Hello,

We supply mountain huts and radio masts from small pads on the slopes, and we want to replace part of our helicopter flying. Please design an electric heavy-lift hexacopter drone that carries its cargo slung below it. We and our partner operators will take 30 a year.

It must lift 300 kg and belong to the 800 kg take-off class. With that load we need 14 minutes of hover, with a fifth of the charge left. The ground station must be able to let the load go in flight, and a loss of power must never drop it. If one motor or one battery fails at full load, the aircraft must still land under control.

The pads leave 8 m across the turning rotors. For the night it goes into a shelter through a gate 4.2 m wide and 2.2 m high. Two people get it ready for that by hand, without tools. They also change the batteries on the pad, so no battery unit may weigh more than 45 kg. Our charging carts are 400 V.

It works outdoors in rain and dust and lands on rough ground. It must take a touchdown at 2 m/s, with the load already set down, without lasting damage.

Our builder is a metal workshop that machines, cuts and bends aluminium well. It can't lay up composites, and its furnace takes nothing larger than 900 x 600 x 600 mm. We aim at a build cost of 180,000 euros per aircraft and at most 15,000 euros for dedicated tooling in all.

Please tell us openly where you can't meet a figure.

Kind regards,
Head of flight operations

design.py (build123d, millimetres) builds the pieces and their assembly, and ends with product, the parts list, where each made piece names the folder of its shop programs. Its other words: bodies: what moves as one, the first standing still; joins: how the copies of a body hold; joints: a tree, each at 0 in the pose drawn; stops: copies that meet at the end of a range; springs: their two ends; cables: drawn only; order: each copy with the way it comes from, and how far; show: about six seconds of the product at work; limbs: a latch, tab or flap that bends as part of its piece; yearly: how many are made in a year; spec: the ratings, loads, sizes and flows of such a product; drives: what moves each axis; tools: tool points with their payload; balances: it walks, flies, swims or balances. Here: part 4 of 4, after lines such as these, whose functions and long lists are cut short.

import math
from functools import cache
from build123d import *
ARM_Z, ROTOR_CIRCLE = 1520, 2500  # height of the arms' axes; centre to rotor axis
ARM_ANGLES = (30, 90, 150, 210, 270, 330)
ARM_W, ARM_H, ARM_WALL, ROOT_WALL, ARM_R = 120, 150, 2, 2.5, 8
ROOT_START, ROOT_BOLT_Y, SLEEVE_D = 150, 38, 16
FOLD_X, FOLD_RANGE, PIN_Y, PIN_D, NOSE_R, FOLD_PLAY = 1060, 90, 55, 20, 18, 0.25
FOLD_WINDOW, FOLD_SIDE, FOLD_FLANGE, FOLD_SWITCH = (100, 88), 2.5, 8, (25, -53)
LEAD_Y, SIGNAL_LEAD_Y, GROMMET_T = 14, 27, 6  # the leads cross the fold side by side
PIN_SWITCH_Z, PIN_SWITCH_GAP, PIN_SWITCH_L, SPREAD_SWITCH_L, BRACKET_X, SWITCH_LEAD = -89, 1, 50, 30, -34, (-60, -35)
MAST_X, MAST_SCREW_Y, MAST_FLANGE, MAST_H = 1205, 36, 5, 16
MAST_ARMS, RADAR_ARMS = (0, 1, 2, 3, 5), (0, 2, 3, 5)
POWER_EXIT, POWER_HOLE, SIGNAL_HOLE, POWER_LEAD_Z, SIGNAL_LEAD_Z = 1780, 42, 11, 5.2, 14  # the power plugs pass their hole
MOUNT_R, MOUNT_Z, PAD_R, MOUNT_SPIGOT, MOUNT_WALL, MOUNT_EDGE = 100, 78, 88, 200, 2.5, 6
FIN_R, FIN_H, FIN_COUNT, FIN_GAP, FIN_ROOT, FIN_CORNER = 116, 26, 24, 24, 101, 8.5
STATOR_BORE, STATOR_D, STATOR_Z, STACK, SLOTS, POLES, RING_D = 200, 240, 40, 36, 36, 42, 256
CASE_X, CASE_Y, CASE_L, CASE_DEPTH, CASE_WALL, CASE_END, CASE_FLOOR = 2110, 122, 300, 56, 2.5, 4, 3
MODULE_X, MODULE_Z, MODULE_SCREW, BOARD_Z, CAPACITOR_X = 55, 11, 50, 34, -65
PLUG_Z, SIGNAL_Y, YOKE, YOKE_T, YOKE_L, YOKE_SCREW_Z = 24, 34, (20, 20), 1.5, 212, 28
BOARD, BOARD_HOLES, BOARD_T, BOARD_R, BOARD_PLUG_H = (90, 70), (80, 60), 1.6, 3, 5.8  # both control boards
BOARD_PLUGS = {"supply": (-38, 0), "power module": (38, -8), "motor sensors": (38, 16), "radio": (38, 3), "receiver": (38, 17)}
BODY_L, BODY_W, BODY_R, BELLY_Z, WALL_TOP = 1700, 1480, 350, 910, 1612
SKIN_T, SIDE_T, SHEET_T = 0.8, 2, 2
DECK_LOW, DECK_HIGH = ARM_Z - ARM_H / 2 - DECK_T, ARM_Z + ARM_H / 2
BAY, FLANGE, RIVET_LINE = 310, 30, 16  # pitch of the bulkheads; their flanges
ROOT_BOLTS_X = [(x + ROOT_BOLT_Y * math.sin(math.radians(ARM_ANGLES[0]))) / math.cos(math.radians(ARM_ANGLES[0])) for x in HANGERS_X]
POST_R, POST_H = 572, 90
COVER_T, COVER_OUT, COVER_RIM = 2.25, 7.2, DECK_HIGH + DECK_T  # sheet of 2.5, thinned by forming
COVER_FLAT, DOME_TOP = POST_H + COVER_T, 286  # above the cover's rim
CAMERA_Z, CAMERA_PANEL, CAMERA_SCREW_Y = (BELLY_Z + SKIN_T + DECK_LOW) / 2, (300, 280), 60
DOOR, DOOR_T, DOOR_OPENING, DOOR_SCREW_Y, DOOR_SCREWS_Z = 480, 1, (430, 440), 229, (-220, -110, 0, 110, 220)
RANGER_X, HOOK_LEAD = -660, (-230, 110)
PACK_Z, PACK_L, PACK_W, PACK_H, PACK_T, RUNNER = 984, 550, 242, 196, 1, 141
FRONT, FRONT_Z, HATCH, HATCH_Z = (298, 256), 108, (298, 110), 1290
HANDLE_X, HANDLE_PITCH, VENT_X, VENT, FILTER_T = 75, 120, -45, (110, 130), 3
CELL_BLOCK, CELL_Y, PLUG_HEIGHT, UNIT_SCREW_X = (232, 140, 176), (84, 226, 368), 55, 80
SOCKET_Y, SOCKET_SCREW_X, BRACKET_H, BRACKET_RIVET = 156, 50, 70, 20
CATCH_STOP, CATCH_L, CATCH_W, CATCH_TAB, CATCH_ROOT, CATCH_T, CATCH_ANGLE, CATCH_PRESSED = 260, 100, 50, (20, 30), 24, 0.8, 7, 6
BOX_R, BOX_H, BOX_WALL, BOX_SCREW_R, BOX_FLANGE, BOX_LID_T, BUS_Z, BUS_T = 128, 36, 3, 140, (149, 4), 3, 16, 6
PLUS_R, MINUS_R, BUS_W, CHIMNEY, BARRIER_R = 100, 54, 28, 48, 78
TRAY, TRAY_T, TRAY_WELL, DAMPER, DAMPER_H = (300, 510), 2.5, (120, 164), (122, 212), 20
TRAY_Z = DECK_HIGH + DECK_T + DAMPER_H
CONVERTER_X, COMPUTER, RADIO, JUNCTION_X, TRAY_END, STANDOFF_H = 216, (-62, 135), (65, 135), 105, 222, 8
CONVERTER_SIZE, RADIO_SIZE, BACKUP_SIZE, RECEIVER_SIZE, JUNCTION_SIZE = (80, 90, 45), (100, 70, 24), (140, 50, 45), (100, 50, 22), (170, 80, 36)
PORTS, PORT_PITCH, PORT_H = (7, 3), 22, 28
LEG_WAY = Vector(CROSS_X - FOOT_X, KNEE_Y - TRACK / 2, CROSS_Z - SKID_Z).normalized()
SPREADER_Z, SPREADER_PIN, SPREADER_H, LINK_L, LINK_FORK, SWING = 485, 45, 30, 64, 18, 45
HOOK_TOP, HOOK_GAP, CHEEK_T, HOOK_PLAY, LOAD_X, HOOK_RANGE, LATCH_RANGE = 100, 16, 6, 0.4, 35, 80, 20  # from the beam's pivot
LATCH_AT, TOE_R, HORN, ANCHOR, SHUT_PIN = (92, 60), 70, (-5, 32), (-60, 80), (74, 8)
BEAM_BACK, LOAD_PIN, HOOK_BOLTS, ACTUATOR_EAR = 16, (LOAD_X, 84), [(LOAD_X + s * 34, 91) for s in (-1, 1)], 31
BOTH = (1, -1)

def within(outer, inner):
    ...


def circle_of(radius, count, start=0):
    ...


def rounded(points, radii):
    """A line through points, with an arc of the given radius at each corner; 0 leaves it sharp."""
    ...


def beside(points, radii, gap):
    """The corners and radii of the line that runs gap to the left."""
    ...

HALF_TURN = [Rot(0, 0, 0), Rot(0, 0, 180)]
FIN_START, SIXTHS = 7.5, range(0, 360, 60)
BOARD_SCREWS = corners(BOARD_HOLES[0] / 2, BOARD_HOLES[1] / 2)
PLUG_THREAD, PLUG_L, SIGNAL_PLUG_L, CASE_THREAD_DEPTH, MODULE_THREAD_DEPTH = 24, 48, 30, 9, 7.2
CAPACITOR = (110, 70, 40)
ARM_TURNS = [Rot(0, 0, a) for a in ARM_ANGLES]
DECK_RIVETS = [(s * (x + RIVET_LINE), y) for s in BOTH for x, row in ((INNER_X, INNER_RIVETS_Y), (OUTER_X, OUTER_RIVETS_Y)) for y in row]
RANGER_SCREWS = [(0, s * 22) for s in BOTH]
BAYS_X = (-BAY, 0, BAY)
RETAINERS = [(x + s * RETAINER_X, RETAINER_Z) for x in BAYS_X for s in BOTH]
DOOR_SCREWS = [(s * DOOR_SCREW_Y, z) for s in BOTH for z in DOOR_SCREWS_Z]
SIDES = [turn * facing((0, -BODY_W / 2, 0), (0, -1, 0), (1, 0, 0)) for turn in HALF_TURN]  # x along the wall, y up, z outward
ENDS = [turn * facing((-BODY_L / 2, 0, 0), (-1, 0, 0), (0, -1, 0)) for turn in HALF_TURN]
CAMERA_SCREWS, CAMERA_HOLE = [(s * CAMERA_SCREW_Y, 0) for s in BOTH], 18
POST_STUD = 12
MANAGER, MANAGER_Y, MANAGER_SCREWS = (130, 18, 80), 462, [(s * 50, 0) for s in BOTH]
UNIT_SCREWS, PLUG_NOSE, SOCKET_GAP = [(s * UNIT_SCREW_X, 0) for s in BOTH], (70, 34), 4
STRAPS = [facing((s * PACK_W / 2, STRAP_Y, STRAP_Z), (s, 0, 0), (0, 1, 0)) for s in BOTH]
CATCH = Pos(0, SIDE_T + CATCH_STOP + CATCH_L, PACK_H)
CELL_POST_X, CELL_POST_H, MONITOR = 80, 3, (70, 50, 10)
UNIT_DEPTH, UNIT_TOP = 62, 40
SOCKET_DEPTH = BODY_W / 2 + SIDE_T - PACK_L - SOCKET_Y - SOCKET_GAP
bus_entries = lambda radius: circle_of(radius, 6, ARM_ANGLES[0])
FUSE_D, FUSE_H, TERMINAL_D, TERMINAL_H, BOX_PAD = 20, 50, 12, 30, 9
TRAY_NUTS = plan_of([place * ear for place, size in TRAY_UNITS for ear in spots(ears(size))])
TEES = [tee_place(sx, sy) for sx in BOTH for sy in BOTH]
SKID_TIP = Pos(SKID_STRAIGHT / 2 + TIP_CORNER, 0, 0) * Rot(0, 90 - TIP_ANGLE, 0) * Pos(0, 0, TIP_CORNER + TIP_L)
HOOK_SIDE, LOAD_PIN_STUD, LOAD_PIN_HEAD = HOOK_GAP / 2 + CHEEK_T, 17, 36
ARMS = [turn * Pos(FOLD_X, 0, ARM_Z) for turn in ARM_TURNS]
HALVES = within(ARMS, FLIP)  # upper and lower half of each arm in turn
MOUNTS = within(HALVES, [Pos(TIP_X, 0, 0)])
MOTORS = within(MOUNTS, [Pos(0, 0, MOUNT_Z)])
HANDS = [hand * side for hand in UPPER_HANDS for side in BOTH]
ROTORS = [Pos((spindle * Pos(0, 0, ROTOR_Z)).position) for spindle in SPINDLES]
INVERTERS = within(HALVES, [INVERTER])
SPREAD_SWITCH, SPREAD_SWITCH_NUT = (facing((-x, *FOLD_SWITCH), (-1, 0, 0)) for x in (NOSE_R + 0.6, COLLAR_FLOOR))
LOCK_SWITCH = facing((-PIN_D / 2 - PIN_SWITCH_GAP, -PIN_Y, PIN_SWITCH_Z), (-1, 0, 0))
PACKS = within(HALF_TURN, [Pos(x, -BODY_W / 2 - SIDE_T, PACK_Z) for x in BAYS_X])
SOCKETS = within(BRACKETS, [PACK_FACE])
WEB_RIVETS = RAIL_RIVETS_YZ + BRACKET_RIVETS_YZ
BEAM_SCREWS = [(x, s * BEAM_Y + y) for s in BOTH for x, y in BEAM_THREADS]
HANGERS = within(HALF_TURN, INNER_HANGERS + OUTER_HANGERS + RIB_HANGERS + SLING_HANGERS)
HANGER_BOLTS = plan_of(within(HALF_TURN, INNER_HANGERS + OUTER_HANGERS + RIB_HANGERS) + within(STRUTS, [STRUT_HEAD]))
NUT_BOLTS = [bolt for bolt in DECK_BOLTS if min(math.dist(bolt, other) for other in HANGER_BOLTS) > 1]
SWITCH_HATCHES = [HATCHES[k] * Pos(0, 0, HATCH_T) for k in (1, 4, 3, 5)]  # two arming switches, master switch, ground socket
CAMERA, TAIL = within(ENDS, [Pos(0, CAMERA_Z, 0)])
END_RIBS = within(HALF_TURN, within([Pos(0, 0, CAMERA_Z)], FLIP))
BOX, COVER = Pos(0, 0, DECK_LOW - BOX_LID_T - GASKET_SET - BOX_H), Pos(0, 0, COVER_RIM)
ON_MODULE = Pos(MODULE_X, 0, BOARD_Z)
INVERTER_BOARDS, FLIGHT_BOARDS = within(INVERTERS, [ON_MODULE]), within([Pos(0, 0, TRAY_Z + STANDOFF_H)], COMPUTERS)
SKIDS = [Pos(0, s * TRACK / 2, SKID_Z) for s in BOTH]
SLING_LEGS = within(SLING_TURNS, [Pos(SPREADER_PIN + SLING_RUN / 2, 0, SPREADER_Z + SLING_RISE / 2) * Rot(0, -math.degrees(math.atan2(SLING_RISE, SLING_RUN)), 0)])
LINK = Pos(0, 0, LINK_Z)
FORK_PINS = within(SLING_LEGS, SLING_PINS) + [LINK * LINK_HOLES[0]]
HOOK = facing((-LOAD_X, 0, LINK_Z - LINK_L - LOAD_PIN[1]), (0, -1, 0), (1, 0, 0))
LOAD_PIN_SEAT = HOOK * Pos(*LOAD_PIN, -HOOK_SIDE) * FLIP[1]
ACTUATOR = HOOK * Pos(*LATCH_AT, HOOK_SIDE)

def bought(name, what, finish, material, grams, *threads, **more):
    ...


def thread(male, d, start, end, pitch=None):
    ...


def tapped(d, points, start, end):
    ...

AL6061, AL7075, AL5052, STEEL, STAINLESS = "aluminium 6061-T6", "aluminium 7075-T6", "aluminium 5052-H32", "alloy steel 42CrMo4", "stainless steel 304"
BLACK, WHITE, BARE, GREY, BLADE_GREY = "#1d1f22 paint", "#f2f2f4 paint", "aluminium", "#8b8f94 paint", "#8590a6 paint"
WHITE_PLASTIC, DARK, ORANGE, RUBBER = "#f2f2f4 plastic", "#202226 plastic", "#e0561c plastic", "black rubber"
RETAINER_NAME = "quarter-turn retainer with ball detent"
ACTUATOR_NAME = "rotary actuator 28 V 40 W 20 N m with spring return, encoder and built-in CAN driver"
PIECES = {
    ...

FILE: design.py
    **bought("Link antenna", "twin-loop antenna 1.4 GHz", DARK, "ASA", 160, thread(True, 12, 0, -14)),
    **bought("Ground radar", "radar altimeter 77 GHz, 28 V 4 W", DARK, "ASA", 300),
    **bought("Green light", "LED position light, green, 28 V 3 W", "#2fc04a plastic", "PC", 40),
    **bought("Red light", "LED position light, red, 28 V 3 W", "#d8281e plastic", "PC", 40),
    **bought("Power module", "SiC three-phase intelligent power module 750 V 150 A with gate drivers and current sensors", DARK, "PBT-GF30 V0", 260,
             *tapped(3, BOARD_SCREWS, BOARD_Z - MODULE_Z, BOARD_Z - MODULE_Z - 8)),
    **bought("Link capacitor", "film capacitor 220 uF 600 V", "#2c58a8 plastic", "PBT-GF30 V0", 330),
    **bought("Power connector", "sealed, keyed high-voltage connector M24, 600 V 120 A", ORANGE, "PA6-GF30 V0", 60, thread(True, PLUG_THREAD, 0, -10, 1.5)),
    **bought("Signal connector", "sealed, keyed connector M12, 8 pins", "nickel", "brass C360", 20, thread(True, 12, 0, -8, 1)),
    **bought("Battery module", "lithium-ion battery module 133 V 20 Ah with thermistors and cell monitor, isolated daisy chain", "#2a3f66 plastic", "PC V0", 11200),
    **bought("Management unit", "battery management and protection unit with insulation monitor, 108 cells, CAN", DARK, "PC V0", 180, *tapped(4, MANAGER_SCREWS, 0, 10)),
    **bought("Disconnect unit", "disconnect unit 450 V 200 A: two contactors, precharge relay, fuse, current sensor, blind-mate plug", DARK, "PA6-GF30 V0", 950,
             *tapped(5, UNIT_SCREWS, 0, -12)),
    **bought("Pack socket", "blind-mate socket 600 V 200 A with floating insert, signal and interlock pins", ORANGE, "PA6-GF30 V0", 150,
             *tapped(5, [(s * SOCKET_SCREW_X, 0) for s in BOTH], 0, 12)),
    **bought("Pack handle", "pull handle 120, M5", BLACK, AL6061, 90, *tapped(5, [(0, s * HANDLE_PITCH / 2) for s in BOTH], 0, 12)),
    **bought("Carrying strap", "case strap handle 180, rubber on spring steel, 50 kg", RUBBER, "rubber EPDM", 35),
    **bought("Retainer stud", RETAINER_NAME, "stainless steel", STAINLESS, 11, thread(True, 5, 0, -8)), **bought("Retainer lever", RETAINER_NAME, "#5a5f66 paint", AL6061, 22),
    **bought("Arming switch", "lockable rotary arming and emergency stop switch, two poles, 28 V 10 A", DARK, "PA6-GF30 V0", 180, thread(True, 20, 0, -22, 1.5)),
    **bought("Master switch", "sealed key switch, two poles, 28 V 20 A", DARK, "PA6-GF30 V0", 55, thread(True, 20, 0, -22, 1.5)),
    **bought("Ground socket", "sealed, keyed ground power socket with cap, 28 V 15 A", DARK, "PA6-GF30 V0", 30, thread(True, 20, 0, -22, 1.5)),
    **bought("Nose camera", "stereo camera pod, 28 V 6 W", DARK, "ASA", 380, *tapped(5, CAMERA_SCREWS, 0, 12)),
    **bought("Rangefinder", "laser rangefinder, 28 V 5 W", WHITE_PLASTIC, "ASA", 350, *tapped(4, RANGER_SCREWS, 0, -10)),
    **bought("Satellite antenna", "GNSS antenna 250 with ground plane", DARK, "ASA", 480, thread(True, 16, 0, -20, 2)),
    **bought("Cover seal", "EPDM foam sealing tape 12 wide, 6 thick and 4 over the side panels", RUBBER, "foam", 55),
    **bought("Cover washer", "sealing washer 6.4 x 18, stainless with bonded EPDM", "stainless steel", STAINLESS, 3),
    **bought("Cover post", "hexagon spacer M6 x 90", BARE, AL6061, 40, thread(True, 6, 0, -POST_STUD), thread(False, 6, POST_H, POST_H - 16)),
    **bought("Fuse", "fuse 100 A 500 V DC in an insulated plug-in holder with M6 stud", "white", "ceramic", 40, thread(True, 6, 0, -BUS_T)),
    **bought("Converter fuse", "fuse 2 A 500 V DC in an insulated plug-in holder with M6 stud", "white", "ceramic", 30, thread(True, 6, 0, -BUS_T)),
    **bought("Bus terminal", "insulated plug-in busbar terminal 25 mm2, 200 A, with M6 stud", ORANGE, "copper", 20, thread(True, 6, 0, -BUS_T)),
    **bought("Tray damper", "rubber mount 20 x 20, M5", RUBBER, "rubber NR", 16, thread(True, 5, 0, -11), thread(False, 5, DAMPER_H, DAMPER_H - 8)),
    **bought("Junction box", "sealed, fused 28 V junction box with CAN hub, switch inputs and interlock relay, 21 keyed M12 sockets", GREY, AL6061, 450),
    **bought("Radio", "data and video link radio 1.4 GHz with three antenna sockets, 28 V 10 W", DARK, AL6061, 170),
    **bought("Backup battery", "backup battery 28 V 3 Ah with charger, protection and thermistor", DARK, "PC V0", 560),
    **bought("Satellite receiver", "twin GNSS receiver with compass, 28 V 3 W", GREY, AL6061, 120),
    **bought("Converter", "isolated, fused DC converter 400 V to 28 V, 300 W", BARE, AL6061, 480),
    **bought("Skid cap", "rubber tube plug for 80 x 2", RUBBER, "rubber EPDM", 110), **bought("Clamp liner", "split rubber clamp liner 80 x 3", RUBBER, "rubber EPDM", 45),
    **bought("Sling leg", "stainless wire rope 6 mm with swaged forks, 20 kN", "stainless steel", "stainless steel 316", 300),
    **bought("Load pin", "two-axis load pin 12 mm, 10 kN, with amplifier and CAN, 28 V 1 W", "stainless steel", "stainless steel 420", 130,
             thread(True, 12, -2 * HOOK_SIDE, -2 * HOOK_SIDE - LOAD_PIN_STUD)),
    **bought("Hook spacer", "spacer sleeve 12 x 6.4 x 16", BARE, AL6061, 4),
    **bought("Hook actuator", ACTUATOR_NAME, GREY, AL6061, 380), **bought("Actuator shaft", ACTUATOR_NAME, "steel", STEEL, 42)}


# ---------------------------------------------------------------- what moves, what is joined, what goes in when
def nth(piece, k, each=1):
    """The copies of a piece that belong to the k-th motor, arm or pack, counted from 0."""
    return [f"{piece}-{k * each + n + 1}" for n in range(each)]


one = lambda piece, k=0: nth(piece, k)[0]
every = lambda piece, count: nth(piece, 0, count)
spot = lambda place, *point: [round(v, 3) for v in (place * Pos(*point or (0, 0, 0))).position]
way = lambda place, *axis: [round(v, 5) for v in (place * Pos(*axis or (0, 0, 1))).position - place.position]
put = lambda copies, come_from=None, travel=40: {"put": copies if isinstance(copies, list) else [copies], **({"from": come_from, "travel": travel} if come_from else {})}
group = lambda name, *steps: {"group": name, "steps": list(steps)}
ABOVE, BELOW = [0, 0, 1], [0, 0, -1]
ARM_NAMES = ("rear right", "right", "front right", "front left", "left", "rear left")
rotor_name = lambda m: f"{ARM_NAMES[m // 2]} {('upper', 'lower')[m % 2]} rotor"
propeller = lambda m: one("Propeller CCW" if HANDS[m] > 0 else "Propeller CW", HANDS[:m].count(HANDS[m]))
FIXED_ON_HALF = {"Power grommet": 1, "Motor mount": 1, "Mount screw": 1, "Motor base": 1, "Base screw, thread lock": 6, "Stator": 1, "Stator winding": 1,
                 "Wave spring": 1, "Floating bearing outer": 1, "Fixed bearing outer": 1, "Bearing circlip": 1, "Inverter case": 1, "Inverter gasket": 1,
                 "Inverter lid": 1, "Lid screw": 6, "Power module": 1, "Module screw": 2, "Link capacitor": 1, "Inverter board": 1, "Board screw": 4,
                 "Power connector": 2, "Signal connector": 2, "Inverter yoke": 2, "Yoke screw, thread lock": 4, "Anchor screw": 2, "Mount bolt": 1, "Mount nut": 1}
TURNING = {"Floating bearing inner": 1, "Fixed bearing inner": 1, "Motor shaft": 1, "Shaft nut": 1, "Motor bell": 1, "Magnet ring": 1,
           "Bell screw": 2, "Hub bush": 6, "Hub plate": 1, "Hub bolt, thread lock": 6, "Spinner": 1, "Spinner screw, thread lock": 1}
IN_PACK = {"Pack tray": 1, "Pack hood": 1, "Pack front": 1, "Hood nut": 8, "Hood screw": 8, "Front rivet": 2, "Pack handle": 1, "Handle screw": 2, "Vent filter": 1,
           "Battery module": 3, "Management unit": 1, "Management screw": 2, "Disconnect unit": 1, "Disconnect screw": 2,
           "Pack catch": 1, "Catch rivet": 2, "Carrying strap": 2, "Strap rivet": 4}
ON_HOOK = {"Hook cheek": 2, "Hook spacer": 2, "Hook bolt": 2, "Hook nut": 2, "Beam pivot": 1, "Stop pin": 2, "Spring pin": 1, "Return spring": 1, "Hook actuator": 1,
           "Actuator screw": 2, "Load pin": 1, "Load pin nut": 1}
gather = lambda counts, k: [copy for piece, each in counts.items() for copy in nth(piece, k, each)]
mast_top = lambda k: one("Link antenna", MAST_ARMS.index(k)) if k in MAST_ARMS else one("Blanking screw")
radar_of = lambda k: [one("Ground radar", RADAR_ARMS.index(k)), *nth("Mast screw", 6 + RADAR_ARMS.index(k), 2)] if k in RADAR_ARMS else []
LIGHT_OF = {1: [one("Green light")], 4: [one("Red light")]}

BODIES, JOINTS, LIMBS, STOPS, JOINS, DRIVES, BENCH = {"frame": [one("Lower deck")]}, [], [], [], [], [], []
for k, (arm, name) in enumerate(zip(ARMS, ARM_NAMES)):
    root, outer, upper, lower = one("Root fitting", k), one("Fold fitting", k), 2 * k, 2 * k + 1
    BODIES[f"{name} arm"] = [one("Arm tube", k), outer, one("Fold grommet", k), *nth("Fitting screw, thread lock", lower, 6), one("Antenna base", k),
                             *nth("Mast screw", k, 2), mast_top(k), *radar_of(k),
                             *LIGHT_OF.get(k, []), *gather(FIXED_ON_HALF, upper), *gather(FIXED_ON_HALF, lower)]
    BODIES[f"{name} lock pin"] = [one("Lock pin", k)]
    # before an arm folds, its blades are turned across it and those of the next arm out of their way
    parked = {rotor_name(m % 12): (HANDS[m % 12] * (ARM_ANGLES[k] + 90 * (m < upper + 2))) % 180 for m in range(upper, upper + 4)}
    JOINTS += [{"name": f"{name} lock", "type": "slide", "on": "frame", "moves": f"{name} lock pin", "at": spot(arm, 0, -PIN_Y, 0), "axis": ABOVE, "range": [0, 190],
                "loose": True},  # on a folded arm it goes into the park plate; its cam lever, which is let go first, is one with it
               {"name": f"{name} fold", "type": "hinge", "on": "frame", "moves": f"{name} arm", "at": spot(arm, 0, PIN_Y, 0), "axis": ABOVE, "range": [0, FOLD_RANGE],
                "after": {f"{name} lock": 190, **parked}, "holds_by": [one("Lock pin", k), outer]}]
    STOPS += [{"joint": f"{name} fold", "at": end, "between": [outer, root]} for end in (0, FOLD_RANGE)]
    JOINS += [[one("Arm root", k), one(plate), "glue"] for plate in ("Lower deck", "Upper deck")]
    JOINS += [[root, one("Arm root", k), "glue"], [outer, one("Arm tube", k), "glue"], [one("Fold grommet", k), outer, "press"],
              [one("Signal grommet", k), root, "snap"], [one("Arm seal", k), one("Arm root", k), "glue"],
              *[[sleeve, one("Arm root", k), "glue"] for sleeve in nth("Crush sleeve", k, 4)], *[[light, one("Motor mount", upper), "glue"] for light in LIGHT_OF.get(k, [])]]
    for m in (upper, lower):
        out, back, inverter = way(MOTORS[m]), way(MOTORS[m], 0, 0, -1), INVERTERS[m]
        BODIES[rotor_name(m)] = [propeller(m), *gather(TURNING, m)]
        JOINTS.append({"name": rotor_name(m), "type": "hinge", "on": f"{name} arm", "moves": rotor_name(m), "at": spot(ROTORS[m]), "axis": [0, 0, HANDS[m]]})
        # the speed is the inverter's limit; the rotor takes up the peak torque at 1,900 to 2,100 rpm
        DRIVES.append({"joint": rotor_name(m), "by": [one("Stator", m), one("Magnet ring", m)], "rated": 80, "peak": 110, "speed": 2350 * 6})
        JOINS += [[one(a, m), one(b, m), how] for a, b, how in (
            ("Stator", "Motor base", "glue"), ("Magnet ring", "Motor bell", "glue"), ("Bearing circlip", "Motor base", "snap"), ("Link capacitor", "Inverter case", "glue"))]
        JOINS += [[one("Motor mount", m), one("Arm tube", k), "glue"], [one("Power grommet", m), one("Arm tube", k), "snap"],
                  *[[yoke, one("Arm tube", k), "glue"] for yoke in nth("Inverter yoke", m, 2)], *[[bush, propeller(m), "glue"] for bush in nth("Hub bush", m, 6)]]
        BENCH += [
            group(f"bell {m + 1}", put(one("Motor bell", m)), put(one("Magnet ring", m), back, 60)),
            group(f"motor {m + 1}", put(one("Motor base", m)), put([one("Fixed bearing outer", m), one("Fixed bearing inner", m)], back, 30),
                  put(one("Bearing circlip", m), back, 20), put(one("Wave spring", m), out, 30),
                  put([one("Floating bearing outer", m), one("Floating bearing inner", m)], out, 30), put(one("Motor shaft", m), out, 140), put(one("Shaft nut", m), back, 20),
                  put([one("Stator", m), one("Stator winding", m)], out, 170), put(f"@bell {m + 1}", out, 170), put(nth("Bell screw", m, 2), out)),
            group(f"rotor {m + 1}", put(propeller(m)), put(nth("Hub bush", m, 6), out, 80)),
            group(f"inverter {m + 1}", put(one("Inverter case", m)), put([one("Power module", m), one("Link capacitor", m)], way(inverter), 60),
                  put(nth("Module screw", m, 2), way(inverter), 60),
                  *[put([one("Power connector", 2 * m + n), one("Signal connector", 2 * m + n)], way(inverter, s, 0, 0), 20) for n, s in enumerate((-1, 1))],
                  put(one("Inverter board", m), way(inverter)), put(nth("Board screw", m, 4), way(inverter)), put(one("Inverter gasket", m), way(inverter), 10),
                  put(one("Inverter lid", m), way(inverter), 10), put(nth("Lid screw", m, 6), way(inverter), 15))]
    outward, inward = way(arm, 1, 0, 0), way(arm, -1, 0, 0)
    sides = lambda piece, each=1, travel=20: [put(nth(piece, m, each), way(HALVES[m]), travel) for m in (upper, lower)]
    flanks = lambda copies, travel: [put(copies(m), way(HALVES[m], 0, 1, 0), travel) for m in (upper, lower)]
    spigot_screws = lambda n: [put(nth("Fitting screw, thread lock", 2 * n + s, 3), (ABOVE, BELOW)[(n + s) % 2], 15) for s in (0, 1)]
    BENCH += [
        group(f"spread switch {k + 1}", put(one("Spread switch", k)), put(one("Lock switch nut", 3 * k), outward, 15)),
        group(f"lock switch {k + 1}", put(one("Lock switch", k)), put(one("Lock switch nut", 3 * k + 2), outward, 35), put(one("Switch bracket", k), outward, 65),
              put(one("Lock switch nut", 3 * k + 1), outward, 30)),
        group(f"root fitting {k + 1}", put(root), put(f"@spread switch {k + 1}", inward, 90), put(one("Park plate", k), ABOVE, 10),
              put(one("Park screw, thread lock", k), ABOVE, 15)),
        group(f"arm fitting {k + 1}", put(outer), put(one("Fold grommet", k), inward, 50)),
        group(f"root {k + 1}", put(one("Arm root", k)), put(nth("Crush sleeve", k, 4), ABOVE, 160), put(f"@root fitting {k + 1}", outward, 80),
              put(f"@lock switch {k + 1}", BELOW, 15), *spigot_screws(upper), put(one("Signal grommet", k), way(arm, 0, -1, 0), 12),
              {"put": [one("Arm seal", k)], "in_place": "wound"}),
        group(f"mount {k + 1}", put(one("Motor mount", lower)), put(one("Motor mount", upper), ABOVE, 20), *sides("Mount screw", 1, 100)),
        group(f"arm {k + 1}", put(one("Arm tube", k)), *flanks(lambda m: one("Power grommet", m), 10),
              put(f"@arm fitting {k + 1}", inward, 80), *spigot_screws(lower), put(f"@mount {k + 1}", outward, 125),
              put(nth("Mount bolt", k, 2), ABOVE, 175), put(nth("Mount nut", k, 2), BELOW, 25), *sides("Inverter yoke", 2, 10), *sides("Anchor screw", 2, 35),
              *flanks(lambda m: f"@inverter {m + 1}", 60), *sides("Yoke screw, thread lock", 4, 30),
              *[step for m in (upper, lower) for step in (put(f"@motor {m + 1}", way(MOTORS[m]), 20), put(nth("Base screw, thread lock", m, 6), way(MOTORS[m]), 210))],
              put(one("Antenna base", k), ABOVE, 10), put(nth("Mast screw", k, 2), ABOVE, 20), put(mast_top(k), ABOVE, 20),
              *([put(radar_of(k)[0], BELOW, 10), put(radar_of(k)[1:], BELOW, 100)] if k in RADAR_ARMS else []), *[put(light, outward, 20) for light in LIGHT_OF.get(k, [])])]

for k, pack in enumerate(PACKS):
    out, back, name = way(pack, 0, -1, 0), way(pack, 0, 1, 0), f"pack {k + 1}"
    BODIES[name] = gather(IN_PACK, k)
    retainers = [f"retainer {2 * k + n}" for n in (1, 2)]
    for n, retainer in enumerate(retainers, 2 * k):
        BODIES[retainer] = [one("Retainer lever", n)]
        JOINTS.append({"name": retainer, "type": "hinge", "on": "frame", "moves": retainer, "at": spot(SIDES[k // 3], *RETAINERS[n % 6], SIDE_T), "axis": out,
                       "range": [0, 90], "holds_by": [one("Retainer lever", n), one("Retainer stud", n)]})
    LIMBS.append({"name": f"catch {k + 1}", "of": one("Pack catch", k), "box": [[-CATCH_W, -2 * CATCH_L, -1], [CATCH_W, -1, 30]], "at": spot(pack * CATCH),
                  "axis": way(pack, 1, 0, 0), "range": [0, CATCH_PRESSED]})
    JOINTS.append({"name": name, "type": "slide", "on": "frame", "moves": name, "at": spot(pack), "axis": out, "range": [0, PACK_L + 30], "comes_out": True,
                   "after": {**dict.fromkeys(retainers, 90), f"catch {k + 1}": CATCH_PRESSED}, "holds_by": [one("Retainer lever", 2 * k), one("Pack front", k)]})
    STOPS.append({"joint": name, "at": 0, "between": [one("Pack front", k), one("Side panel", k // 3)]})
    JOINS += [*[[module, one("Pack tray", k), "glue"] for module in nth("Battery module", k, 3)], [one("Vent filter", k), one("Pack tray", k), "glue"],
              *[[clinch, one("Pack tray", k), "press"] for clinch in nth("Hood nut", k, 8)]]
    BENCH.append(group(
        f"hood {k + 1}", put(one("Pack hood", k)), put(one("Pack catch", k), ABOVE, 10), put(nth("Catch rivet", k, 2), ABOVE, 10),
        *[step for n, strap in enumerate(within([pack], STRAPS), 2 * k) for step in (put(one("Carrying strap", n), way(strap), 10), put(nth("Strap rivet", n, 2), way(strap), 10))]))
    BENCH.append(group(
        name, put(one("Pack tray", k)), put(nth("Hood nut", k, 8), BELOW, 5), put(one("Pack front", k), out, 10), put(nth("Front rivet", k, 2), out, 10),
        put(one("Pack handle", k), out, 10), put(nth("Handle screw", k, 2), back, 20), put(one("Vent filter", k), back, 30), put(one("Disconnect unit", k), out, 40),
        put(nth("Disconnect screw", k, 2), back, 15), put(nth("Battery module", k, 3), way(pack, 1, 0, 0), 260), put(one("Management unit", k), ABOVE, 200),
        put(nth("Management screw", k, 2), BELOW, 15), put(f"@hood {k + 1}", ABOVE, 220), put(nth("Hood screw", k, 8), ABOVE, 10)))

BODIES["cross link"], BODIES["hook"] = [one("Cross link"), one("Sling pin", 8), one("Sling nut", 8)], gather(ON_HOOK, 0)
BODIES["load beam"], BODIES["hook latch"] = [one("Load beam")], [one("Hook latch"), one("Latch set screw"), one("Actuator shaft")]
JOINTS += [{"name": "hook roll", "type": "hinge", "on": "frame", "moves": "cross link", "at": spot(LINK), "axis": [1, 0, 0], "range": [-SWING, SWING], "holds_by": "load"},
           {"name": "hook pitch", "type": "hinge", "on": "cross link", "moves": "hook", "at": spot(HOOK, *LOAD_PIN, 0), "axis": [0, 1, 0], "range": [-SWING, SWING],
            "holds_by": "load"},
           {"name": "hook latch", "type": "hinge", "on": "hook", "moves": "hook latch", "at": spot(HOOK, *LATCH_AT, 0), "axis": way(HOOK), "range": [0, LATCH_RANGE]},
           {"name": "load beam", "type": "hinge", "on": "hook", "moves": "load beam", "at": spot(HOOK), "axis": way(HOOK, 0, 0, -1), "range": [0, HOOK_RANGE],
            "after": {"hook latch": LATCH_RANGE}, "holds_by": [one("Hook latch"), one("Load beam")]}]
STOPS += [{"joint": "load beam", "at": end, "between": [one("Load beam"), one("Stop pin", n)]} for n, end in enumerate((0, HOOK_RANGE))]
STOPS += [{"joint": "hook pitch", "at": end, "between": [one("Hook spacer", n), one("Cross link")]} for n, end in enumerate((SWING, -SWING))]
DRIVES.append({"joint": "hook latch", "by": [one("Hook actuator"), one("Actuator shaft")], "rated": 20, "peak": 30, "speed": 90})
END_PANELS = [one("Nose panel"), one("Tail panel")]
JOINS += [[one("Dome"), one("Top cover"), "glue"], [one("Belly grommet"), one("Belly panel"), "snap"],
          *[[one("Cover seal"), wall, "glue"] for wall in every("Upper skin", 2) + every("Side panel", 2)],
          *[[one("Seam strap", n), skin, "glue"] for n, panel in enumerate(END_PANELS) for skin in (panel, one("Upper skin", n))],
          *[[one("End rib", n), skin, "glue"] for n in range(4) for skin in (END_PANELS[n < 2], one("Belly panel"))],
          *[[beam, one("Belly panel"), "glue"] for beam in every("Belly beam", 2) + every("Sling beam", 2)],
          [one("Sensor bridge"), one("Nose door"), "glue"], [one("Sensor bridge", 1), one("Belly panel"), "glue"],
          *[[one("Retainer bar", n), one("Side panel", n // 3), "glue"] for n in range(6)],
          *[[one("Hatch nut", n), one("Side panel", n // 12), "press"] for n in range(24)], *[[one("Rib nut", n), one("End rib", n // 5), "press"] for n in range(20)],
          *[[insert, one("Avionics tray"), "press"] for insert in every("Board standoff", 8) + every("Tray nut", len(TRAY_NUTS))],
          *[[pin, cheek, "press"] for pin in (one("Beam pivot"), *every("Stop pin", 2), one("Spring pin")) for cheek in every("Hook cheek", 2)],
          *[[one("Skid tee", n), one("Skid", n % 2), "weld"] for n in range(4)],  # TIG, all round
          *[[one("Skid cap", n), one("Skid", n // 2), "press"] for n in range(4)], *[[one("Wear shoe", n), one("Skid", n // 2), "glue"] for n in range(4)],
          *[[one("Clamp liner", n), one("Cross tube", n // 2), "clamp"] for n in range(4)]]

fork_pins = lambda numbers: [put(one(piece, n), way(FORK_PINS[n], 0, 0, s), travel) for n in numbers for piece, s, travel in (("Sling pin", 1, 50), ("Sling nut", -1, 25))]
wall_steps = lambda piece, each, travel=10: [put(nth(piece, n, each), way(SIDES[n]), travel) for n in (0, 1)]
BENCH += [
    group("distribution box", put(one("Distribution case")), put([one("Plus busbar"), one("Minus busbar")], ABOVE, 80), put(every("Busbar screw", 8), ABOVE, 90),
          put(every("Bus terminal", 12), BELOW, 30), put(one("Distribution gasket"), ABOVE, 10), put(one("Distribution lid"), ABOVE, 10),
          put(every("Fuse", 12) + every("Converter fuse", 2) + every("Bus terminal", 26)[12:], ABOVE, 40)),
    group("upper deck", put(one("Upper deck")), put([*every("Converter", 2), *every("Tray damper", 4), *every("Cover post", 6)], ABOVE, 20),
          put(every("Converter screw", 4), ABOVE, 60), put([*every("Converter nut", 4), *every("Damper nut", 4), *every("Post nut", 6)], BELOW, 15)),
    group("lower deck", put(one("Lower deck")), put("@distribution box", BELOW, 45), put(every("Case screw", 6), BELOW, 100), put(every("Case nut", 6), ABOVE, 15)),
    group("star", put("@lower deck"), put([f"@root {k + 1}" for k in range(6)], ABOVE, 10), put("@upper deck", ABOVE, 20), put(every("Root bolt", len(NUT_BOLTS)), ABOVE, 180),
          put(every("Root nut", len(NUT_BOLTS)), BELOW, 20)),
    *[group(f"{piece.lower()} {n + 1}", put(one(piece, n)),
            *[step for h in hangers for step in (put(one("Hanger", 8 * n + h), way(HANGERS[8 * n + h], 0, 1, 0), 10),
                                                 put(nth("Hanger rivet", 8 * n + h, 4), way(HANGERS[8 * n + h], 0, 1, 0), 15))])
      for piece, hangers in (("Inner bulkhead", (0, 1, 6, 7)), ("Outer bulkhead", (2, 3)), ("Cross rib", (4, 5))) for n in (0, 1)],
    *[group(f"side {n + 1}", put(one("Side panel", n)), put(nth("Hatch nut", n, 12) + nth("Retainer bar", n, 3), way(SIDES[n], 0, 0, -1), 10)) for n in (0, 1)],
    *[group(f"bracket {k + 1}", put(one("Socket bracket", k)), put(one("Pack socket", k), way(SOCKETS[k]), 10),
            put(nth("Socket screw, thread lock", k, 2), way(SOCKETS[k], 0, 0, -1))) for k in range(6)],
    *[group(f"end rib {n + 1}", put(one("End rib", n)), put(nth("Rib nut", n, 5), way(rib, -1, 0, 0), 10)) for n, rib in enumerate(END_RIBS)],
    *[group(f"end {n + 1}", put(one("Seam strap", n)), put([panel, one("Upper skin", n)], way(ENDS[n]), 390)) for n, panel in enumerate(END_PANELS)],
    group("door", put(one("Nose door")), put(one("Sensor bridge"), way(CAMERA, 0, 0, -1), 10), put(one("Camera panel"), way(CAMERA), 10),
          put(every("Camera rivet", 4), way(CAMERA), 10), put(one("Nose camera"), way(CAMERA), 10), put(every("Camera screw", 2), way(CAMERA, 0, 0, -1), 40)),
    group("belly", put(one("Belly panel")), put(one("Sensor bridge", 1), ABOVE, 10), put([one("Rangefinder"), one("Belly grommet")], BELOW, 10),
          put(every("Rangefinder screw", 2), ABOVE)),
    *[group(f"switch {n + 1}", put(one("Switch hatch", n)), put(unit, way(SWITCH_HATCHES[n]), 30), put(one("Switch nut", n), way(SWITCH_HATCHES[n], 0, 0, -1), 30))
      for n, unit in enumerate([*every("Arming switch", 2), one("Master switch"), one("Ground socket")])],
    group("tray", put(one("Avionics tray")), put(every("Board standoff", 8) + every("Tray nut", len(TRAY_NUTS)), BELOW, 12), put(every("Flight control board", 2), ABOVE, 10),
          put(nth("Board screw", 6, 8), ABOVE, 15), put([*every("Junction box", 2), *every("Radio", 2), one("Backup battery"), one("Satellite receiver")], ABOVE, 50),
          put(every("Unit screw", len(TRAY_NUTS)), ABOVE, 80)),
    group("cover", put(one("Top cover")), put(one("Dome"), ABOVE, 20), put(one("Satellite antenna"), ABOVE, 30), put(one("Antenna nut"), BELOW, 30)),
    group("gear", put(every("Cross tube", 2)), *[put(one("Skid tee", n), way(tee, 0, 0, -1), 100) for n, tee in enumerate(TEES)],
          *[step for n, tee in enumerate(TEES) for step in (put(nth("Tee bolt", n, 2), way(tee, 0, 1, 0), 110), put(nth("Tee nut", n, 2), way(tee, 0, -1, 0), 25))],
          *[put(one("Skid", n), list(Vector(0, -s * LEG_WAY.Y, -LEG_WAY.Z).normalized()), 60) for n, s in enumerate(BOTH)], put(every("Wear shoe", 4), BELOW, 30),
          *[put(one("Skid cap", n), way(end * SKID_TIP), 30) for n, end in enumerate(within(SKIDS, HALF_TURN))], {"put": every("Clamp liner", 4), "in_place": "opened"}),
    group("spreader", put(one("Spreader")), put(one("Payload lug", 4), BELOW, 60), put(one("Lug nut", 4), ABOVE, 25), put(one("Cross link"), BELOW), *fork_pins([8])),
    group("hook", put(one("Hook cheek")), put([one("Beam pivot"), *every("Stop pin", 2), one("Spring pin"), *every("Hook spacer", 2)], way(HOOK), 35),
          put(one("Load beam"), way(HOOK), 30),
          put(one("Hook latch"), way(HOOK), 30), put(one("Return spring"), way(HOOK), 30), put(one("Hook cheek", 1), way(HOOK), 15), put(every("Hook bolt", 2), way(HOOK), 45),
          put(every("Hook nut", 2), way(HOOK, 0, 0, -1), 20), put([one("Hook actuator"), one("Actuator shaft")], way(HOOK), 35), put(every("Actuator screw", 2), way(HOOK), 60),
          put(one("Latch set screw"), ABOVE, 40))]
ORDER = [
    *BENCH,
    put([*every("Belly beam", 2), *every("Sling beam", 2)]), put([f"@{which} bulkhead {n}" for which in ("inner", "outer") for n in (1, 2)], ABOVE, 10),
    put(every("Sling bolt, thread lock", 4), BELOW, 40),
    *[{"put": [one("Beam screw, thread lock", n) for n, (x, y) in enumerate(BEAM_SCREWS) if x * s > 0], "path": [[0, 0, 25], [s * 40, 0, 0], [0, 0, 520]]} for s in BOTH],
    *[put(nth("Pack rail", n, 6), [0, s, 0], 560) for n, s in enumerate(BOTH)], *[put(f"@bracket {k + 1}", way(pack, 0, -1, 0), 640) for k, pack in enumerate(PACKS)],
    *[put(nth(piece, n, len(WEB_RIVETS)), [s, 0, 0], 12) for piece in ("Inner web rivet", "Outer web rivet") for n, s in enumerate(BOTH)],
    put(["@cross rib 1", "@cross rib 2"], ABOVE, 70), *[put(nth("Rib rivet", n, 4), [s, 0, 0], 12) for n, s in enumerate(BOTH)],
    put(every("Gear strut", 4), ABOVE, 10), put(every("Strut screw, thread lock", 4), ABOVE, 30),
    put("@star", ABOVE, 130), put(every("Hanger bolt, thread lock", len(HANGER_BOLTS)), ABOVE, 180), put(every("Deck rivet", len(DECK_RIVETS)), ABOVE, 15),
    put([f"@end rib {n + 1}" for n in range(4)], BELOW, 540), put(every("Rib head rivet", 4), ABOVE, 15),
    put("@belly", BELOW, 40), put(every("Rib foot rivet", 4), BELOW, 10), put(every("Payload lug", 4), BELOW, 60),
    *[{"put": [one("Lug nut", n)], "path": [[0, 0, 25], [x, 0, 0], [0, 15 * y, 0]]} for n, (x, y) in enumerate(circle_of(60, 4, 45))],
    *[{"put": [f"@end {n + 1}"], "path": [way(ENDS[n], 0, 0, 2), [0, 0, -860]]} for n in (0, 1)],
    *[{"put": [f"@side {n + 1}"], "path": [way(SIDES[n], 0, 0, 10), [0, 0, -730]]} for n in (0, 1)],
    *wall_steps("Seam rivet", 8), *wall_steps("Lap rivet", 8), *wall_steps("Tab rivet", 4),
    *[put(nth("Sill rivet", n, 4), way(ENDS[n]), 10) for n in (0, 1)], put("@door", way(CAMERA), 40),
    *[put(nth("Door screw, thread lock", n, len(DOOR_SCREWS)), way(ENDS[n]), 15) for n in (0, 1)],
    put(every("Gear saddle", 4), BELOW, 10), put("@gear", BELOW, 120), put(every("Gear cap", 4), BELOW, 50), put(every("Gear bolt", 16), BELOW, 100),
    *[step for k, arm in enumerate(ARMS) for step in (put(f"@arm {k + 1}", way(arm, 1, 0, 0), 150), put(one("Hinge pin", k), ABOVE, 190),
                                                      put(one("Pin washer", k), BELOW, 25), put(one("Pin nut", k), BELOW, 25))],
    put(every("Lock pin", 6), ABOVE, 190),
    put("@tray", ABOVE, 120), put(every("Damper screw", 4), ABOVE, 60), {"put": [one("Cover seal")], "in_place": "wound"}, put("@cover", ABOVE, 140),
    put(every("Cover washer", 6), ABOVE, 10), put(every("Cover screw", 6), ABOVE, 25),
    put([*every("Service hatch", 2), "@switch 1"], way(SIDES[0]), 30), put([f"@switch {n}" for n in (2, 3, 4)], way(SIDES[1]), 30),
    *wall_steps("Hatch screw, thread lock", 12, 15),
    *[put(f"@pack {k + 1}", way(pack, 0, -1, 0), PACK_L + 40) for k, pack in enumerate(PACKS)],
    *[put([one("Retainer stud", n), one("Retainer lever", n)], way(SIDES[n // 6]), 15) for n in range(12)],
    *[step for m, motor in enumerate(MOTORS) for step in (put(f"@rotor {m + 1}", way(motor), 45), put(one("Hub plate", m), way(motor), 10),
                                                          put(nth("Hub bolt, thread lock", m, 6), way(motor), 110), put(one("Spinner", m), way(motor), 30),
                                                          put(one("Spinner screw, thread lock", m), way(motor), 25))],
    *[put(one("Sling leg", n), way(leg, -1, 0, 0), 40) for n, leg in enumerate(SLING_LEGS)], *fork_pins(range(0, 8, 2)), put("@spreader", BELOW, 40),
    *fork_pins(range(1, 8, 2)), put("@hook", BELOW, 40), put(one("Load pin"), way(LOAD_PIN_SEAT), 50), put(one("Load pin nut"), way(HOOK), 25)]

# Supply rails
#   400 V, 800 A at most: six packs of 20 Ah, each through its contactors and 200 A fuse, its socket and a pair of 25 mm2 leads to the two busbars; the links
#     inside a pack are 25 mm2 too. A daisy chain joins the three modules' cell monitors to the management unit, which works the contactors.
#     Each of the twelve inverters has a 100 A fuse on the plus bar and a pair of 16 mm2 leads, plugged at both ends; it draws 32 A in hover and 70 A at peak.
#     Its power module drives one motor through a screened cable of 3 x 16 mm2; Hall sensors and thermistor have a lead of their own. There are no brakes or fans.
#     The bus floats: neither pole meets the frame, and the management units watch its insulation.
#   28 V, twice 10 A: each of two junction boxes is fed by its own converter, behind a 2 A fuse on the plus bar, and by the backup battery through one pole of the
#     master switch. With the aircraft disarmed and that switch off nothing draws on the battery; the ground socket charges it and feeds the rail on the ground.
#     Each box has a fused lead with its CAN bus to one inverter board of every arm, three pack sockets, a flight control board, a radio, two radars and the receiver;
#     one also to rangefinder and hook (load pin, then the actuator's driver), the other to the camera. Each switches one light, and reads three arms:
#     their spread switch and lock switch lie in series. An isolated tie joins the two buses, so that either flight control board commands all twelve motors.
#   Each box has an interlock loop that feeds the contactors' coils of its three packs, through its relay and one pole of each arming switch. Either switch, or
#     the stop on the ground station, opens both loops and cuts all drives; a broken lead or a dead box opens one, and the other three packs land the aircraft.
#   Coaxial leads go straight from the link antennas and the camera to the radios, and from the satellite antenna to the receiver.
CABLES = []


def run(body, place, points, radius):
    """A cable's way round the corners of a line, with one radius or a list of them."""
    line = rounded(points, radius if isinstance(radius, list) else [radius] * (len(points) - 2)).edges()
    marks = [(line[0] @ 0, line[0] % 0), *[(edge @ 1, edge % 1) for edge in line]]
    return [[body, spot(place, *at), way(place, *heading)] for at, heading in marks]


def cable(d, finish, *runs):
    CABLES.append({"d": d, "finish": finish, "through": [mark for part in runs for mark in part]})


def plug_end(board, plug, level):
    """The last two corners of a lead that comes down from that level into a board's plug."""
    x, y, z = spot(board, *BOARD_PLUGS[plug], BOARD_PLUG_H)
    return [(x, y, level), (x, y, z)]


WAVE, WAVE_R = [(620, 0), (670, 95), (770, -95), (870, 95), (920, 0)], 38


HIGH_VOLTAGE, HERE = "#e0561c rubber", Pos(0, 0, 0)
BUS_TOP, JUNCTION_Z = BOX.position.Z + BUS_Z + BUS_T, TRAY_Z + TRAY_T
PORT_TOP, UNIT_Z, RISERS, COAX_Y = JUNCTION_Z + JUNCTION_SIZE[2] + PORT_H, JUNCTION_Z + 13, (46, 32, 18), 77  # where leads stand in the tray's well


def from_port(box, row, column, level):
    """A lead's first corners: out of a junction box's socket, over the box's edge and down the tray's well to that level above the arms' axes."""
    x, y, crown = JUNCTION_X + (row - 1) * PORT_PITCH, column * PORT_PITCH, PORT_TOP + 19 + 15 * row
    return [spot(HALF_TURN[box], *p) for p in ((x, y, PORT_TOP), (x, y, crown), (RISERS[row], y, crown), (RISERS[row], y, ARM_Z + level))]


def from_radio(radio, x, level):
    return [spot(HALF_TURN[radio], *p) for p in ((x, RADIO[1] - RADIO_SIZE[1] / 2, UNIT_Z), (x, COAX_Y, UNIT_Z), (x, COAX_Y, ARM_Z + level))]


def into_root(axes, first, y, *more):
    """A thin lead enters the root above the power leads, between the crush sleeves."""
    return [*first, *[spot(axes, *p) for p in ((ROOT_START - 15, y, first[-1][2] - ARM_Z), (260, y, first[-1][2] - ARM_Z), *more)]]


def root_run(axes, first, y, z, radius):
    """From its first corners out to the fold. The wave in the arm root pays out the 130 that folding takes, and a shock cord draws it back."""
    points, radii = beside([(0, 0), *WAVE, (FOLD_X - 110, 0)], [WAVE_R] * len(WAVE), z)
    return run("frame", HERE, [*first, *[spot(axes, a, y, b) for a, b in points[1:]]], [radius] * (len(first) - 1) + radii)


def thin_run(axes, first, y, z):
    return root_run(axes, into_root(axes, first, y, (480, y, z)), y, z, 18)


def down_chimney(first, slot, level):
    """On through the distribution case's chimney, in which each lead has its slot (radius, angle), and down to that level."""
    (x, y), = circle_of(slot[0], 1, slot[1])
    return [*first, (x, y, ARM_Z - 40), (x, y, level)]


# row, column and level of the first box's leads to each arm; those of the second are the same, half a turn on
INVERTER_PORTS = ((0, 2, 58), (2, 3, 58), (2, 2, 17), (2, -2, 25), (2, -3, 58), (0, -3, 58))
SWITCH_PORTS, SENSOR_PORTS = {5: (1, -2, 40), 0: (0, 3, 40), 1: (1, 3, 40)}, {5: (0, -2, 32), 0: (0, 1, 32), 1: (1, 2, 32)}
COAX_X = (50, 35, 20)
for k, (turn, name) in enumerate(zip(ARM_TURNS, ARM_NAMES)):
    axes, arm, near = turn * Pos(0, 0, ARM_Z), f"{name} arm", int(k not in SWITCH_PORTS)
    far, plug_x, plug_y = FOLD_X + 110, CASE_X - CASE_L / 2, CASE_Y - PLUG_Z
    for m, s in zip((2 * k, 2 * k + 1), BOTH):
        y, side, box = s * LEAD_Y, s * plug_y, (k + m) % 2
        for start, lift, z in ((PLUS_R, FUSE_H, -POWER_LEAD_Z), (MINUS_R, TERMINAL_H, POWER_LEAD_Z)):
            cable(10, HIGH_VOLTAGE, root_run(axes, [spot(axes, start, y, BUS_TOP + lift - ARM_Z), spot(axes, start, y, z)], y, z, 40),
                  run(arm, axes, [(far, y, z), (POWER_EXIT, y, z), (POWER_EXIT, side, z), (plug_x - PLUG_L, side, z)], 38))
        y, z = s * SIGNAL_LEAD_Y, s * SIGNAL_LEAD_Z
        cable(6, RUBBER, thin_run(axes, from_port(box, *INVERTER_PORTS[k - 3 * box]), y, 0),
              run(arm, axes, [(far, y, 0), (1250, y, 0), (1350, y, z), (POWER_EXIT, y, z), (POWER_EXIT, side, z), (POWER_EXIT + 50, side, z),
                              (plug_x - 70, side, s * SIGNAL_Y), (plug_x - SIGNAL_PLUG_L, side, s * SIGNAL_Y)], 24))
        end, winding = CASE_X + CASE_L / 2 - ROTOR_CIRCLE, MOUNT_Z + STATOR_Z - 11
        x, y = circle_of(FIN_ROOT + FIN_GAP / 2, FIN_COUNT, FIN_START)[6]
        cable(22, RUBBER, run(arm, MOUNTS[m], [(end + PLUG_L, plug_y, 0), (end + PLUG_L + 30, plug_y, 0), (x, y, 0), (x, y, winding)], 66))
        x, y = circle_of(FIN_ROOT + 7, FIN_COUNT, FIN_START)[7]
        cable(5, RUBBER, run(arm, MOUNTS[m], [(end + SIGNAL_PLUG_L, plug_y, SIGNAL_Y), (x, y, SIGNAL_Y), (x, y, winding)], 20))
        inner_end, bank, module, level = CASE_L / 2 - 10, CAPACITOR_X + CAPACITOR[0] / 2, MODULE_X + BOARD[0] / 2, CASE_DEPTH - 3
        for y in (-5.5, 5.5):
            cable(10, HIGH_VOLTAGE, run(arm, INVERTERS[m], [(-inner_end, y, PLUG_Z), (bank - CAPACITOR[0], y, PLUG_Z)], 0))
            cable(10, HIGH_VOLTAGE, run(arm, INVERTERS[m], [(bank, 4 * y, PLUG_Z), (MODULE_X - BOARD[0] / 2, 4 * y, PLUG_Z)], 0))
        for y, z in circle_of(6, 3, 90):
            cable(10, HIGH_VOLTAGE, run(arm, INVERTERS[m], [(module, 2 * y, PLUG_Z + max(z, 0) / 2), (inner_end, y, PLUG_Z + z)], 0))
        for d, start, bend, y, plug in ((4, 8 - CASE_L / 2, -129, SIGNAL_Y, "supply"), (3, module, 130, -24, "power module"), (3, CASE_L / 2 - 8, 128, SIGNAL_Y, "motor sensors")):
            cable(d, RUBBER, run(arm, INVERTERS[m], [(start, y, PLUG_Z), (bend, y, PLUG_Z), (bend, y, level), *plug_end(ON_MODULE, plug, level)], 12))
    spread_end, lock_end, (hole_x, hole_z) = spot(SPREAD_SWITCH, 0, 0, SPREAD_SWITCH_L), spot(LOCK_SWITCH, 0, 0, PIN_SWITCH_L), SWITCH_LEAD
    first = from_port(near, *SWITCH_PORTS[(k - 3 * near) % 6])
    cable(4, RUBBER, run("frame", HERE, into_root(axes, first, 13, (330, 52, 40), (450, 52, FOLD_SWITCH[1]), (850, 52, FOLD_SWITCH[1]), (930, *FOLD_SWITCH),
                                                  (FOLD_X + spread_end[0], *FOLD_SWITCH)), 18))
    cable(4, RUBBER, run("frame", ARMS[k], [lock_end, (-74, -PIN_Y, PIN_SWITCH_Z), (-74, -85, PIN_SWITCH_Z), (hole_x, -85, hole_z), (hole_x, -30, hole_z),
                                            (-72, FOLD_SWITCH[0] - 3, FOLD_SWITCH[1]), (spread_end[0], FOLD_SWITCH[0] - 3, FOLD_SWITCH[1])], 12))
    cable(5, "#c8c8c0 rubber", run("frame", axes, [(ROOT_BOLTS_X[0], -ROOT_BOLT_Y - SLEEVE_D / 2 - 2.5, 0), (860, -52, 0), (FOLD_X - 110, -SIGNAL_LEAD_Y - 5.5, 0)], 40))  # shock cord
    if k in MAST_ARMS:
        cable(5, RUBBER, thin_run(axes, from_radio(k // 3, COAX_X[k % 3], 48), 0, 3), run(arm, axes, [(far, 0, 3), (MAST_X, 0, 3), (MAST_X, 0, ARM_H / 2 + MAST_H - 14)], 20))
    first = from_port(near, *SENSOR_PORTS[(k - 3 * near) % 6])
    if k in RADAR_ARMS:
        cable(5, RUBBER, thin_run(axes, first, 0, -3), run(arm, axes, [(far, 0, -3), (MAST_X, 0, -3), (MAST_X, 0, -ARM_H / 2)], 20))
    else:
        cable(4, RUBBER, thin_run(axes, first, 0, -3),
              run(arm, axes, [(far, 0, -3), (1950, 0, -3), (2150, 32, 0), (ROTOR_CIRCLE - 50, 32, 0), (ROTOR_CIRCLE + 40, 0, 0), (ROTOR_CIRCLE + MOUNT_R, 0, 0)], 40))

SOCKET_TOP, SOCKET_MID = PACK_Z + PLUG_HEIGHT + 28, -SOCKET_Y - SOCKET_DEPTH / 2
PACK_PORTS = ((1, 0, 0), (1, 2, 1), (0, 0, -1))  # box, row and column for the packs of one side

for k, (pack, turn) in enumerate(zip(PACKS, within(HALF_TURN, 3 * [HERE]))):
    x, entry, body, (box, row, column) = BAYS_X[k % 3], (3, 4, 5)[k % 3], f"pack {k + 1}", PACK_PORTS[k % 3]
    for radius, shift, level in ((PLUS_R, 14, SOCKET_TOP + 160), (MINUS_R, -14, SOCKET_TOP + 130)):
        a, b = bus_entries(radius)[entry]
        middle = [(x + shift, -70, level)] if x else []
        cable(11, HIGH_VOLTAGE, run("frame", turn, [(x + shift, SOCKET_MID, SOCKET_TOP), (x + shift, SOCKET_MID, level - 50), *middle, (a, b, level + 30),
                                                    (a, b, BUS_TOP - BUS_T - TERMINAL_H)], 44))
    middle = [(x + 40, -40, SOCKET_TOP + 90)] if x else []
    cable(5, RUBBER, run("frame", turn, [*down_chimney(from_port(box, row, column, 60), (18, ARM_ANGLES[entry]), SOCKET_TOP + 110), *middle,
                                         (x + 40, SOCKET_MID, SOCKET_TOP + 50), (x + 40, SOCKET_MID, SOCKET_TOP)], 18))
    top, unit_y, monitor = PACK_T + CELL_BLOCK[2] + CELL_POST_H + 5.5, PACK_L - PACK_T - UNIT_DEPTH / 2, PACK_T + CELL_BLOCK[2] + MONITOR[2] / 2
    for y0, y1, s in ((CELL_Y[0], CELL_Y[1], 1), (CELL_Y[1], CELL_Y[2], -1)):  # the modules stand in series, turned end for end
        cable(11, HIGH_VOLTAGE, run(body, pack, [(s * CELL_POST_X, y0, top), (s * CELL_POST_X, y1, top)], 0))
        cable(5, RUBBER, run(body, pack, [(0, y0 + MONITOR[1] / 2, monitor), (0, y1 - MONITOR[1] / 2, monitor)], 0))
    cable(5, RUBBER, run(body, pack, [(0, CELL_Y[2] + MONITOR[1] / 2, monitor), (0, MANAGER_Y, monitor), (0, MANAGER_Y, PACK_T + MANAGER[2])], 20))
    contactor = PLUG_HEIGHT + UNIT_TOP + 57
    cable(11, HIGH_VOLTAGE, run(body, pack, [(CELL_POST_X, CELL_Y[2], top), (CELL_POST_X, unit_y - 12, top), (CELL_POST_X, unit_y - 12, contactor)], 33))
    cable(11, HIGH_VOLTAGE, run(body, pack, [(-CELL_POST_X, CELL_Y[0], top), (-104, CELL_Y[0] + 80, top), (-104, CELL_Y[2] + 20, top), (-CELL_POST_X, 450, top),
                                             (-CELL_POST_X, unit_y - 12, top), (-CELL_POST_X, unit_y - 12, contactor)], 33))
    cable(6, RUBBER, run(body, pack, [(0, MANAGER_Y + MANAGER[1] / 2, PLUG_HEIGHT), (0, unit_y - UNIT_DEPTH / 2, PLUG_HEIGHT)], 0))  # coils and current sensor

SWITCH_BACK, BOX_SIDE, BOX_END = -spot(SWITCH_HATCHES[0], 0, 0, -22)[1], JUNCTION_X + JUNCTION_SIZE[1] / 2, JUNCTION_SIZE[0] / 2
for turn, s, board in zip(HALF_TURN, BOTH, FLIGHT_BOARDS):
    for radius, lift, y in ((PLUS_R, FUSE_H, 12), (MINUS_R, TERMINAL_H, -12)):
        plan = [(radius, 0), (radius + 28, y / 2), (radius + 60, y), (CONVERTER_X - CONVERTER_SIZE[0] / 2, y)]
        cable(5, HIGH_VOLTAGE, run("frame", turn, [(radius, 0, BUS_TOP + lift), *[(*point, DECK_HIGH + 14) for point in plan]], 20))
    cable(7, RUBBER, run("frame", turn, [(CONVERTER_X - CONVERTER_SIZE[0] / 2, 25, UNIT_Z), (BOX_SIDE, 25, UNIT_Z)], 0))
    level, radio_y = JUNCTION_Z + 30, RADIO[1] + 20
    cable(5, RUBBER, run("frame", turn, [(BOX_SIDE, 60, UNIT_Z), (BOX_SIDE + 25, 60, UNIT_Z), (BOX_SIDE + 25, radio_y, UNIT_Z), (RADIO[0] + RADIO_SIZE[0] / 2, radio_y, UNIT_Z)], 18))
    cable(4, RUBBER, run("frame", HERE, [(s * 80, s * BOX_END, level), (s * 80, s * (BOX_END + 25), level), *plug_end(board, "supply", level)], 13))
    level += 15
    cable(3, RUBBER, run("frame", HERE, [(s * (RADIO[0] - 30), s * radio_y, JUNCTION_Z + RADIO_SIZE[2]), (s * (RADIO[0] - 30), s * radio_y, level),
                                         *plug_end(board, "radio", level)], 10))
    receiver, foot = JUNCTION_Z + RECEIVER_SIZE[2], (-6 * s, 15 - TRAY_END)
    cable(3, RUBBER, run("frame", HERE, [(*foot, receiver), (*foot, level + 8), (foot[0], s * RADIO[1], level + 8), *plug_end(board, "receiver", level + 8)], 10))
    cable(5, RUBBER, run("frame", HERE, [(s * BOX_SIDE, -40, level - 15), (s * (BOX_SIDE + 25), -40, level - 15), (s * (BOX_SIDE + 25), -TRAY_END, level),
                                         (s * 35, -TRAY_END, level), (s * 35, -TRAY_END, receiver)], 18))
    for box, row, column, radius, z in ((0, 1, -1, 18, HATCH_Z + 4), (1, 2, 0, 9, HATCH_Z - 4)):  # an arming switch's two poles
        cable(5, RUBBER, run("frame", turn, [*down_chimney(from_port(box, row, column, 60), (radius, 300), z), (62, -108, z), (0, -300, z), (0, -SWITCH_BACK, z)], 18))
cable(5, RUBBER, run("frame", HERE, [(s * (JUNCTION_X - JUNCTION_SIZE[1] / 2), PORT_PITCH / 2, UNIT_Z) for s in BOTH], 0))  # the tie
cable(5, RUBBER, run("frame", HERE, [(0, 0, COVER_RIM + DOME_TOP - 20), (0, 0, PORT_TOP + 110), (0, -TRAY_END - 10, PORT_TOP + 40), (0, -TRAY_END - 10, receiver)], 30))
backup = [(0, TRAY_END - BACKUP_SIZE[1] / 2, UNIT_Z + 8), (0, 30, UNIT_Z + 8), (0, 30, ARM_Z + 60)]
for first, radius, z in ((from_port(0, 1, 1, 60), 18, HATCH_Z + 6.5), (from_port(1, 1, 1, 60), 9, HATCH_Z), (backup, 0, HATCH_Z - 6.5)):  # to the master switch
    cable(6, RUBBER, run("frame", HERE, [*down_chimney(first, (radius, 60), z), (62, 108, z), (100, 360, z), (BAY, 480, z), (BAY, SWITCH_BACK, z)], 18))
cable(6, RUBBER, run("frame", HERE, [(-BAY, SWITCH_BACK, HATCH_Z), (-BAY, 600, HATCH_Z), (0, 600, HATCH_Z - 30), (BAY - 7, 600, HATCH_Z), (BAY - 7, SWITCH_BACK, HATCH_Z)], 30))
for first, radius, z in ((from_port(1, 1, 0, 60), 18, 4), (from_radio(1, COAX_X[1], 70), 9, -4)):  # the camera's supply and its video
    cable(6 if z > 0 else 5, RUBBER, run("frame", HERE, [*down_chimney(first, (radius, 180), HATCH_Z - 20 + z), (-100, 0, HATCH_Z - 20 + z), (-600, 0, CAMERA_Z + z),
                                                         (-BODY_L / 2 - 2 * DOOR_T, 0, CAMERA_Z + z)], 18))
cable(6, RUBBER, run("frame", HERE, [*down_chimney(from_port(0, 2, -1, 60), (18, 240), SOCKET_TOP + 60), (RANGER_X, 0, SOCKET_TOP + 60), (RANGER_X, 0, BELLY_Z)], 18))
(_, pin_y, pin_z), (x, _, z) = spot(LOAD_PIN_SEAT, 0, 0, LOAD_PIN_HEAD), spot(ACTUATOR, 0, 25, 0)
cable(6, RUBBER, run("frame", HERE, [*down_chimney(from_port(0, 1, 0, 60), (9, 0), SOCKET_TOP + 30), (HOOK_LEAD[0], 60, SOCKET_TOP + 30), (*HOOK_LEAD, PACK_Z),
                                     (*HOOK_LEAD, BELLY_Z - 90), (-170, 150, SPREADER_Z + 140)], 18),
      run("hook", HERE, [(-40, 170, pin_z - 50), (0, 130, pin_z), (0, pin_y, pin_z)], 40))  # its loop lets the hook swing
cable(5, RUBBER, run("hook", HERE, [(14, pin_y - 18, pin_z), (x, pin_y - 18, pin_z), (x, pin_y - 18, pin_z + 32), (x, -45, pin_z + 32), (x, -45, z)], 15))

spin = lambda turns: {rotor_name(m): 360 * turns for m in range(12)}
product = {
    "name": "Heavy-lift coaxial hexacopter cargo drone",
    "yearly": 30,
    "pieces": PIECES,
    "bodies": BODIES,
    "joins": JOINS,
    "joints": JOINTS,
    "limbs": LIMBS,
    "stops": STOPS,
    "drives": DRIVES,
    "springs": [{"copy": one("Return spring"), "from": ["load beam", spot(HOOK, *HORN, 0)], "to": ["hook", spot(HOOK, *ANCHOR, 0)]}],
    "cables": CABLES,
    "order": ORDER,
    "tools": [{"on": one("Load beam"), "at": spot(HOOK, LOAD_X, 0, 0), "payload_kg": 300}],
    "balances": True,
    "show": [{"move": spin(1), "seconds": 1.2}, {"move": spin(5), "seconds": 1.6, "steady": True},
             {"move": {**spin(6), "hook latch": LATCH_RANGE}, "seconds": 0.4, "steady": True}, {"move": {**spin(8), "load beam": HOOK_RANGE}, "seconds": 0.8, "steady": True},
             {"move": {**spin(10), "load beam": 0}, "seconds": 0.8, "steady": True}, {"move": {**spin(11), "hook latch": 0}, "seconds": 1.2}],
    "spec": {"grams": 500000, "size": [None, None, COVER_RIM + DOME_TOP + 22], "volts": 400, "watts": 155000, "run_hours": 0.24, "use": "outdoor", "rpm": 1600,
             "loads": [{"on": one("Load beam"), "newtons": 2940, "way": BELOW, "at": spot(HOOK, LOAD_X, 0, 0)}]},
}
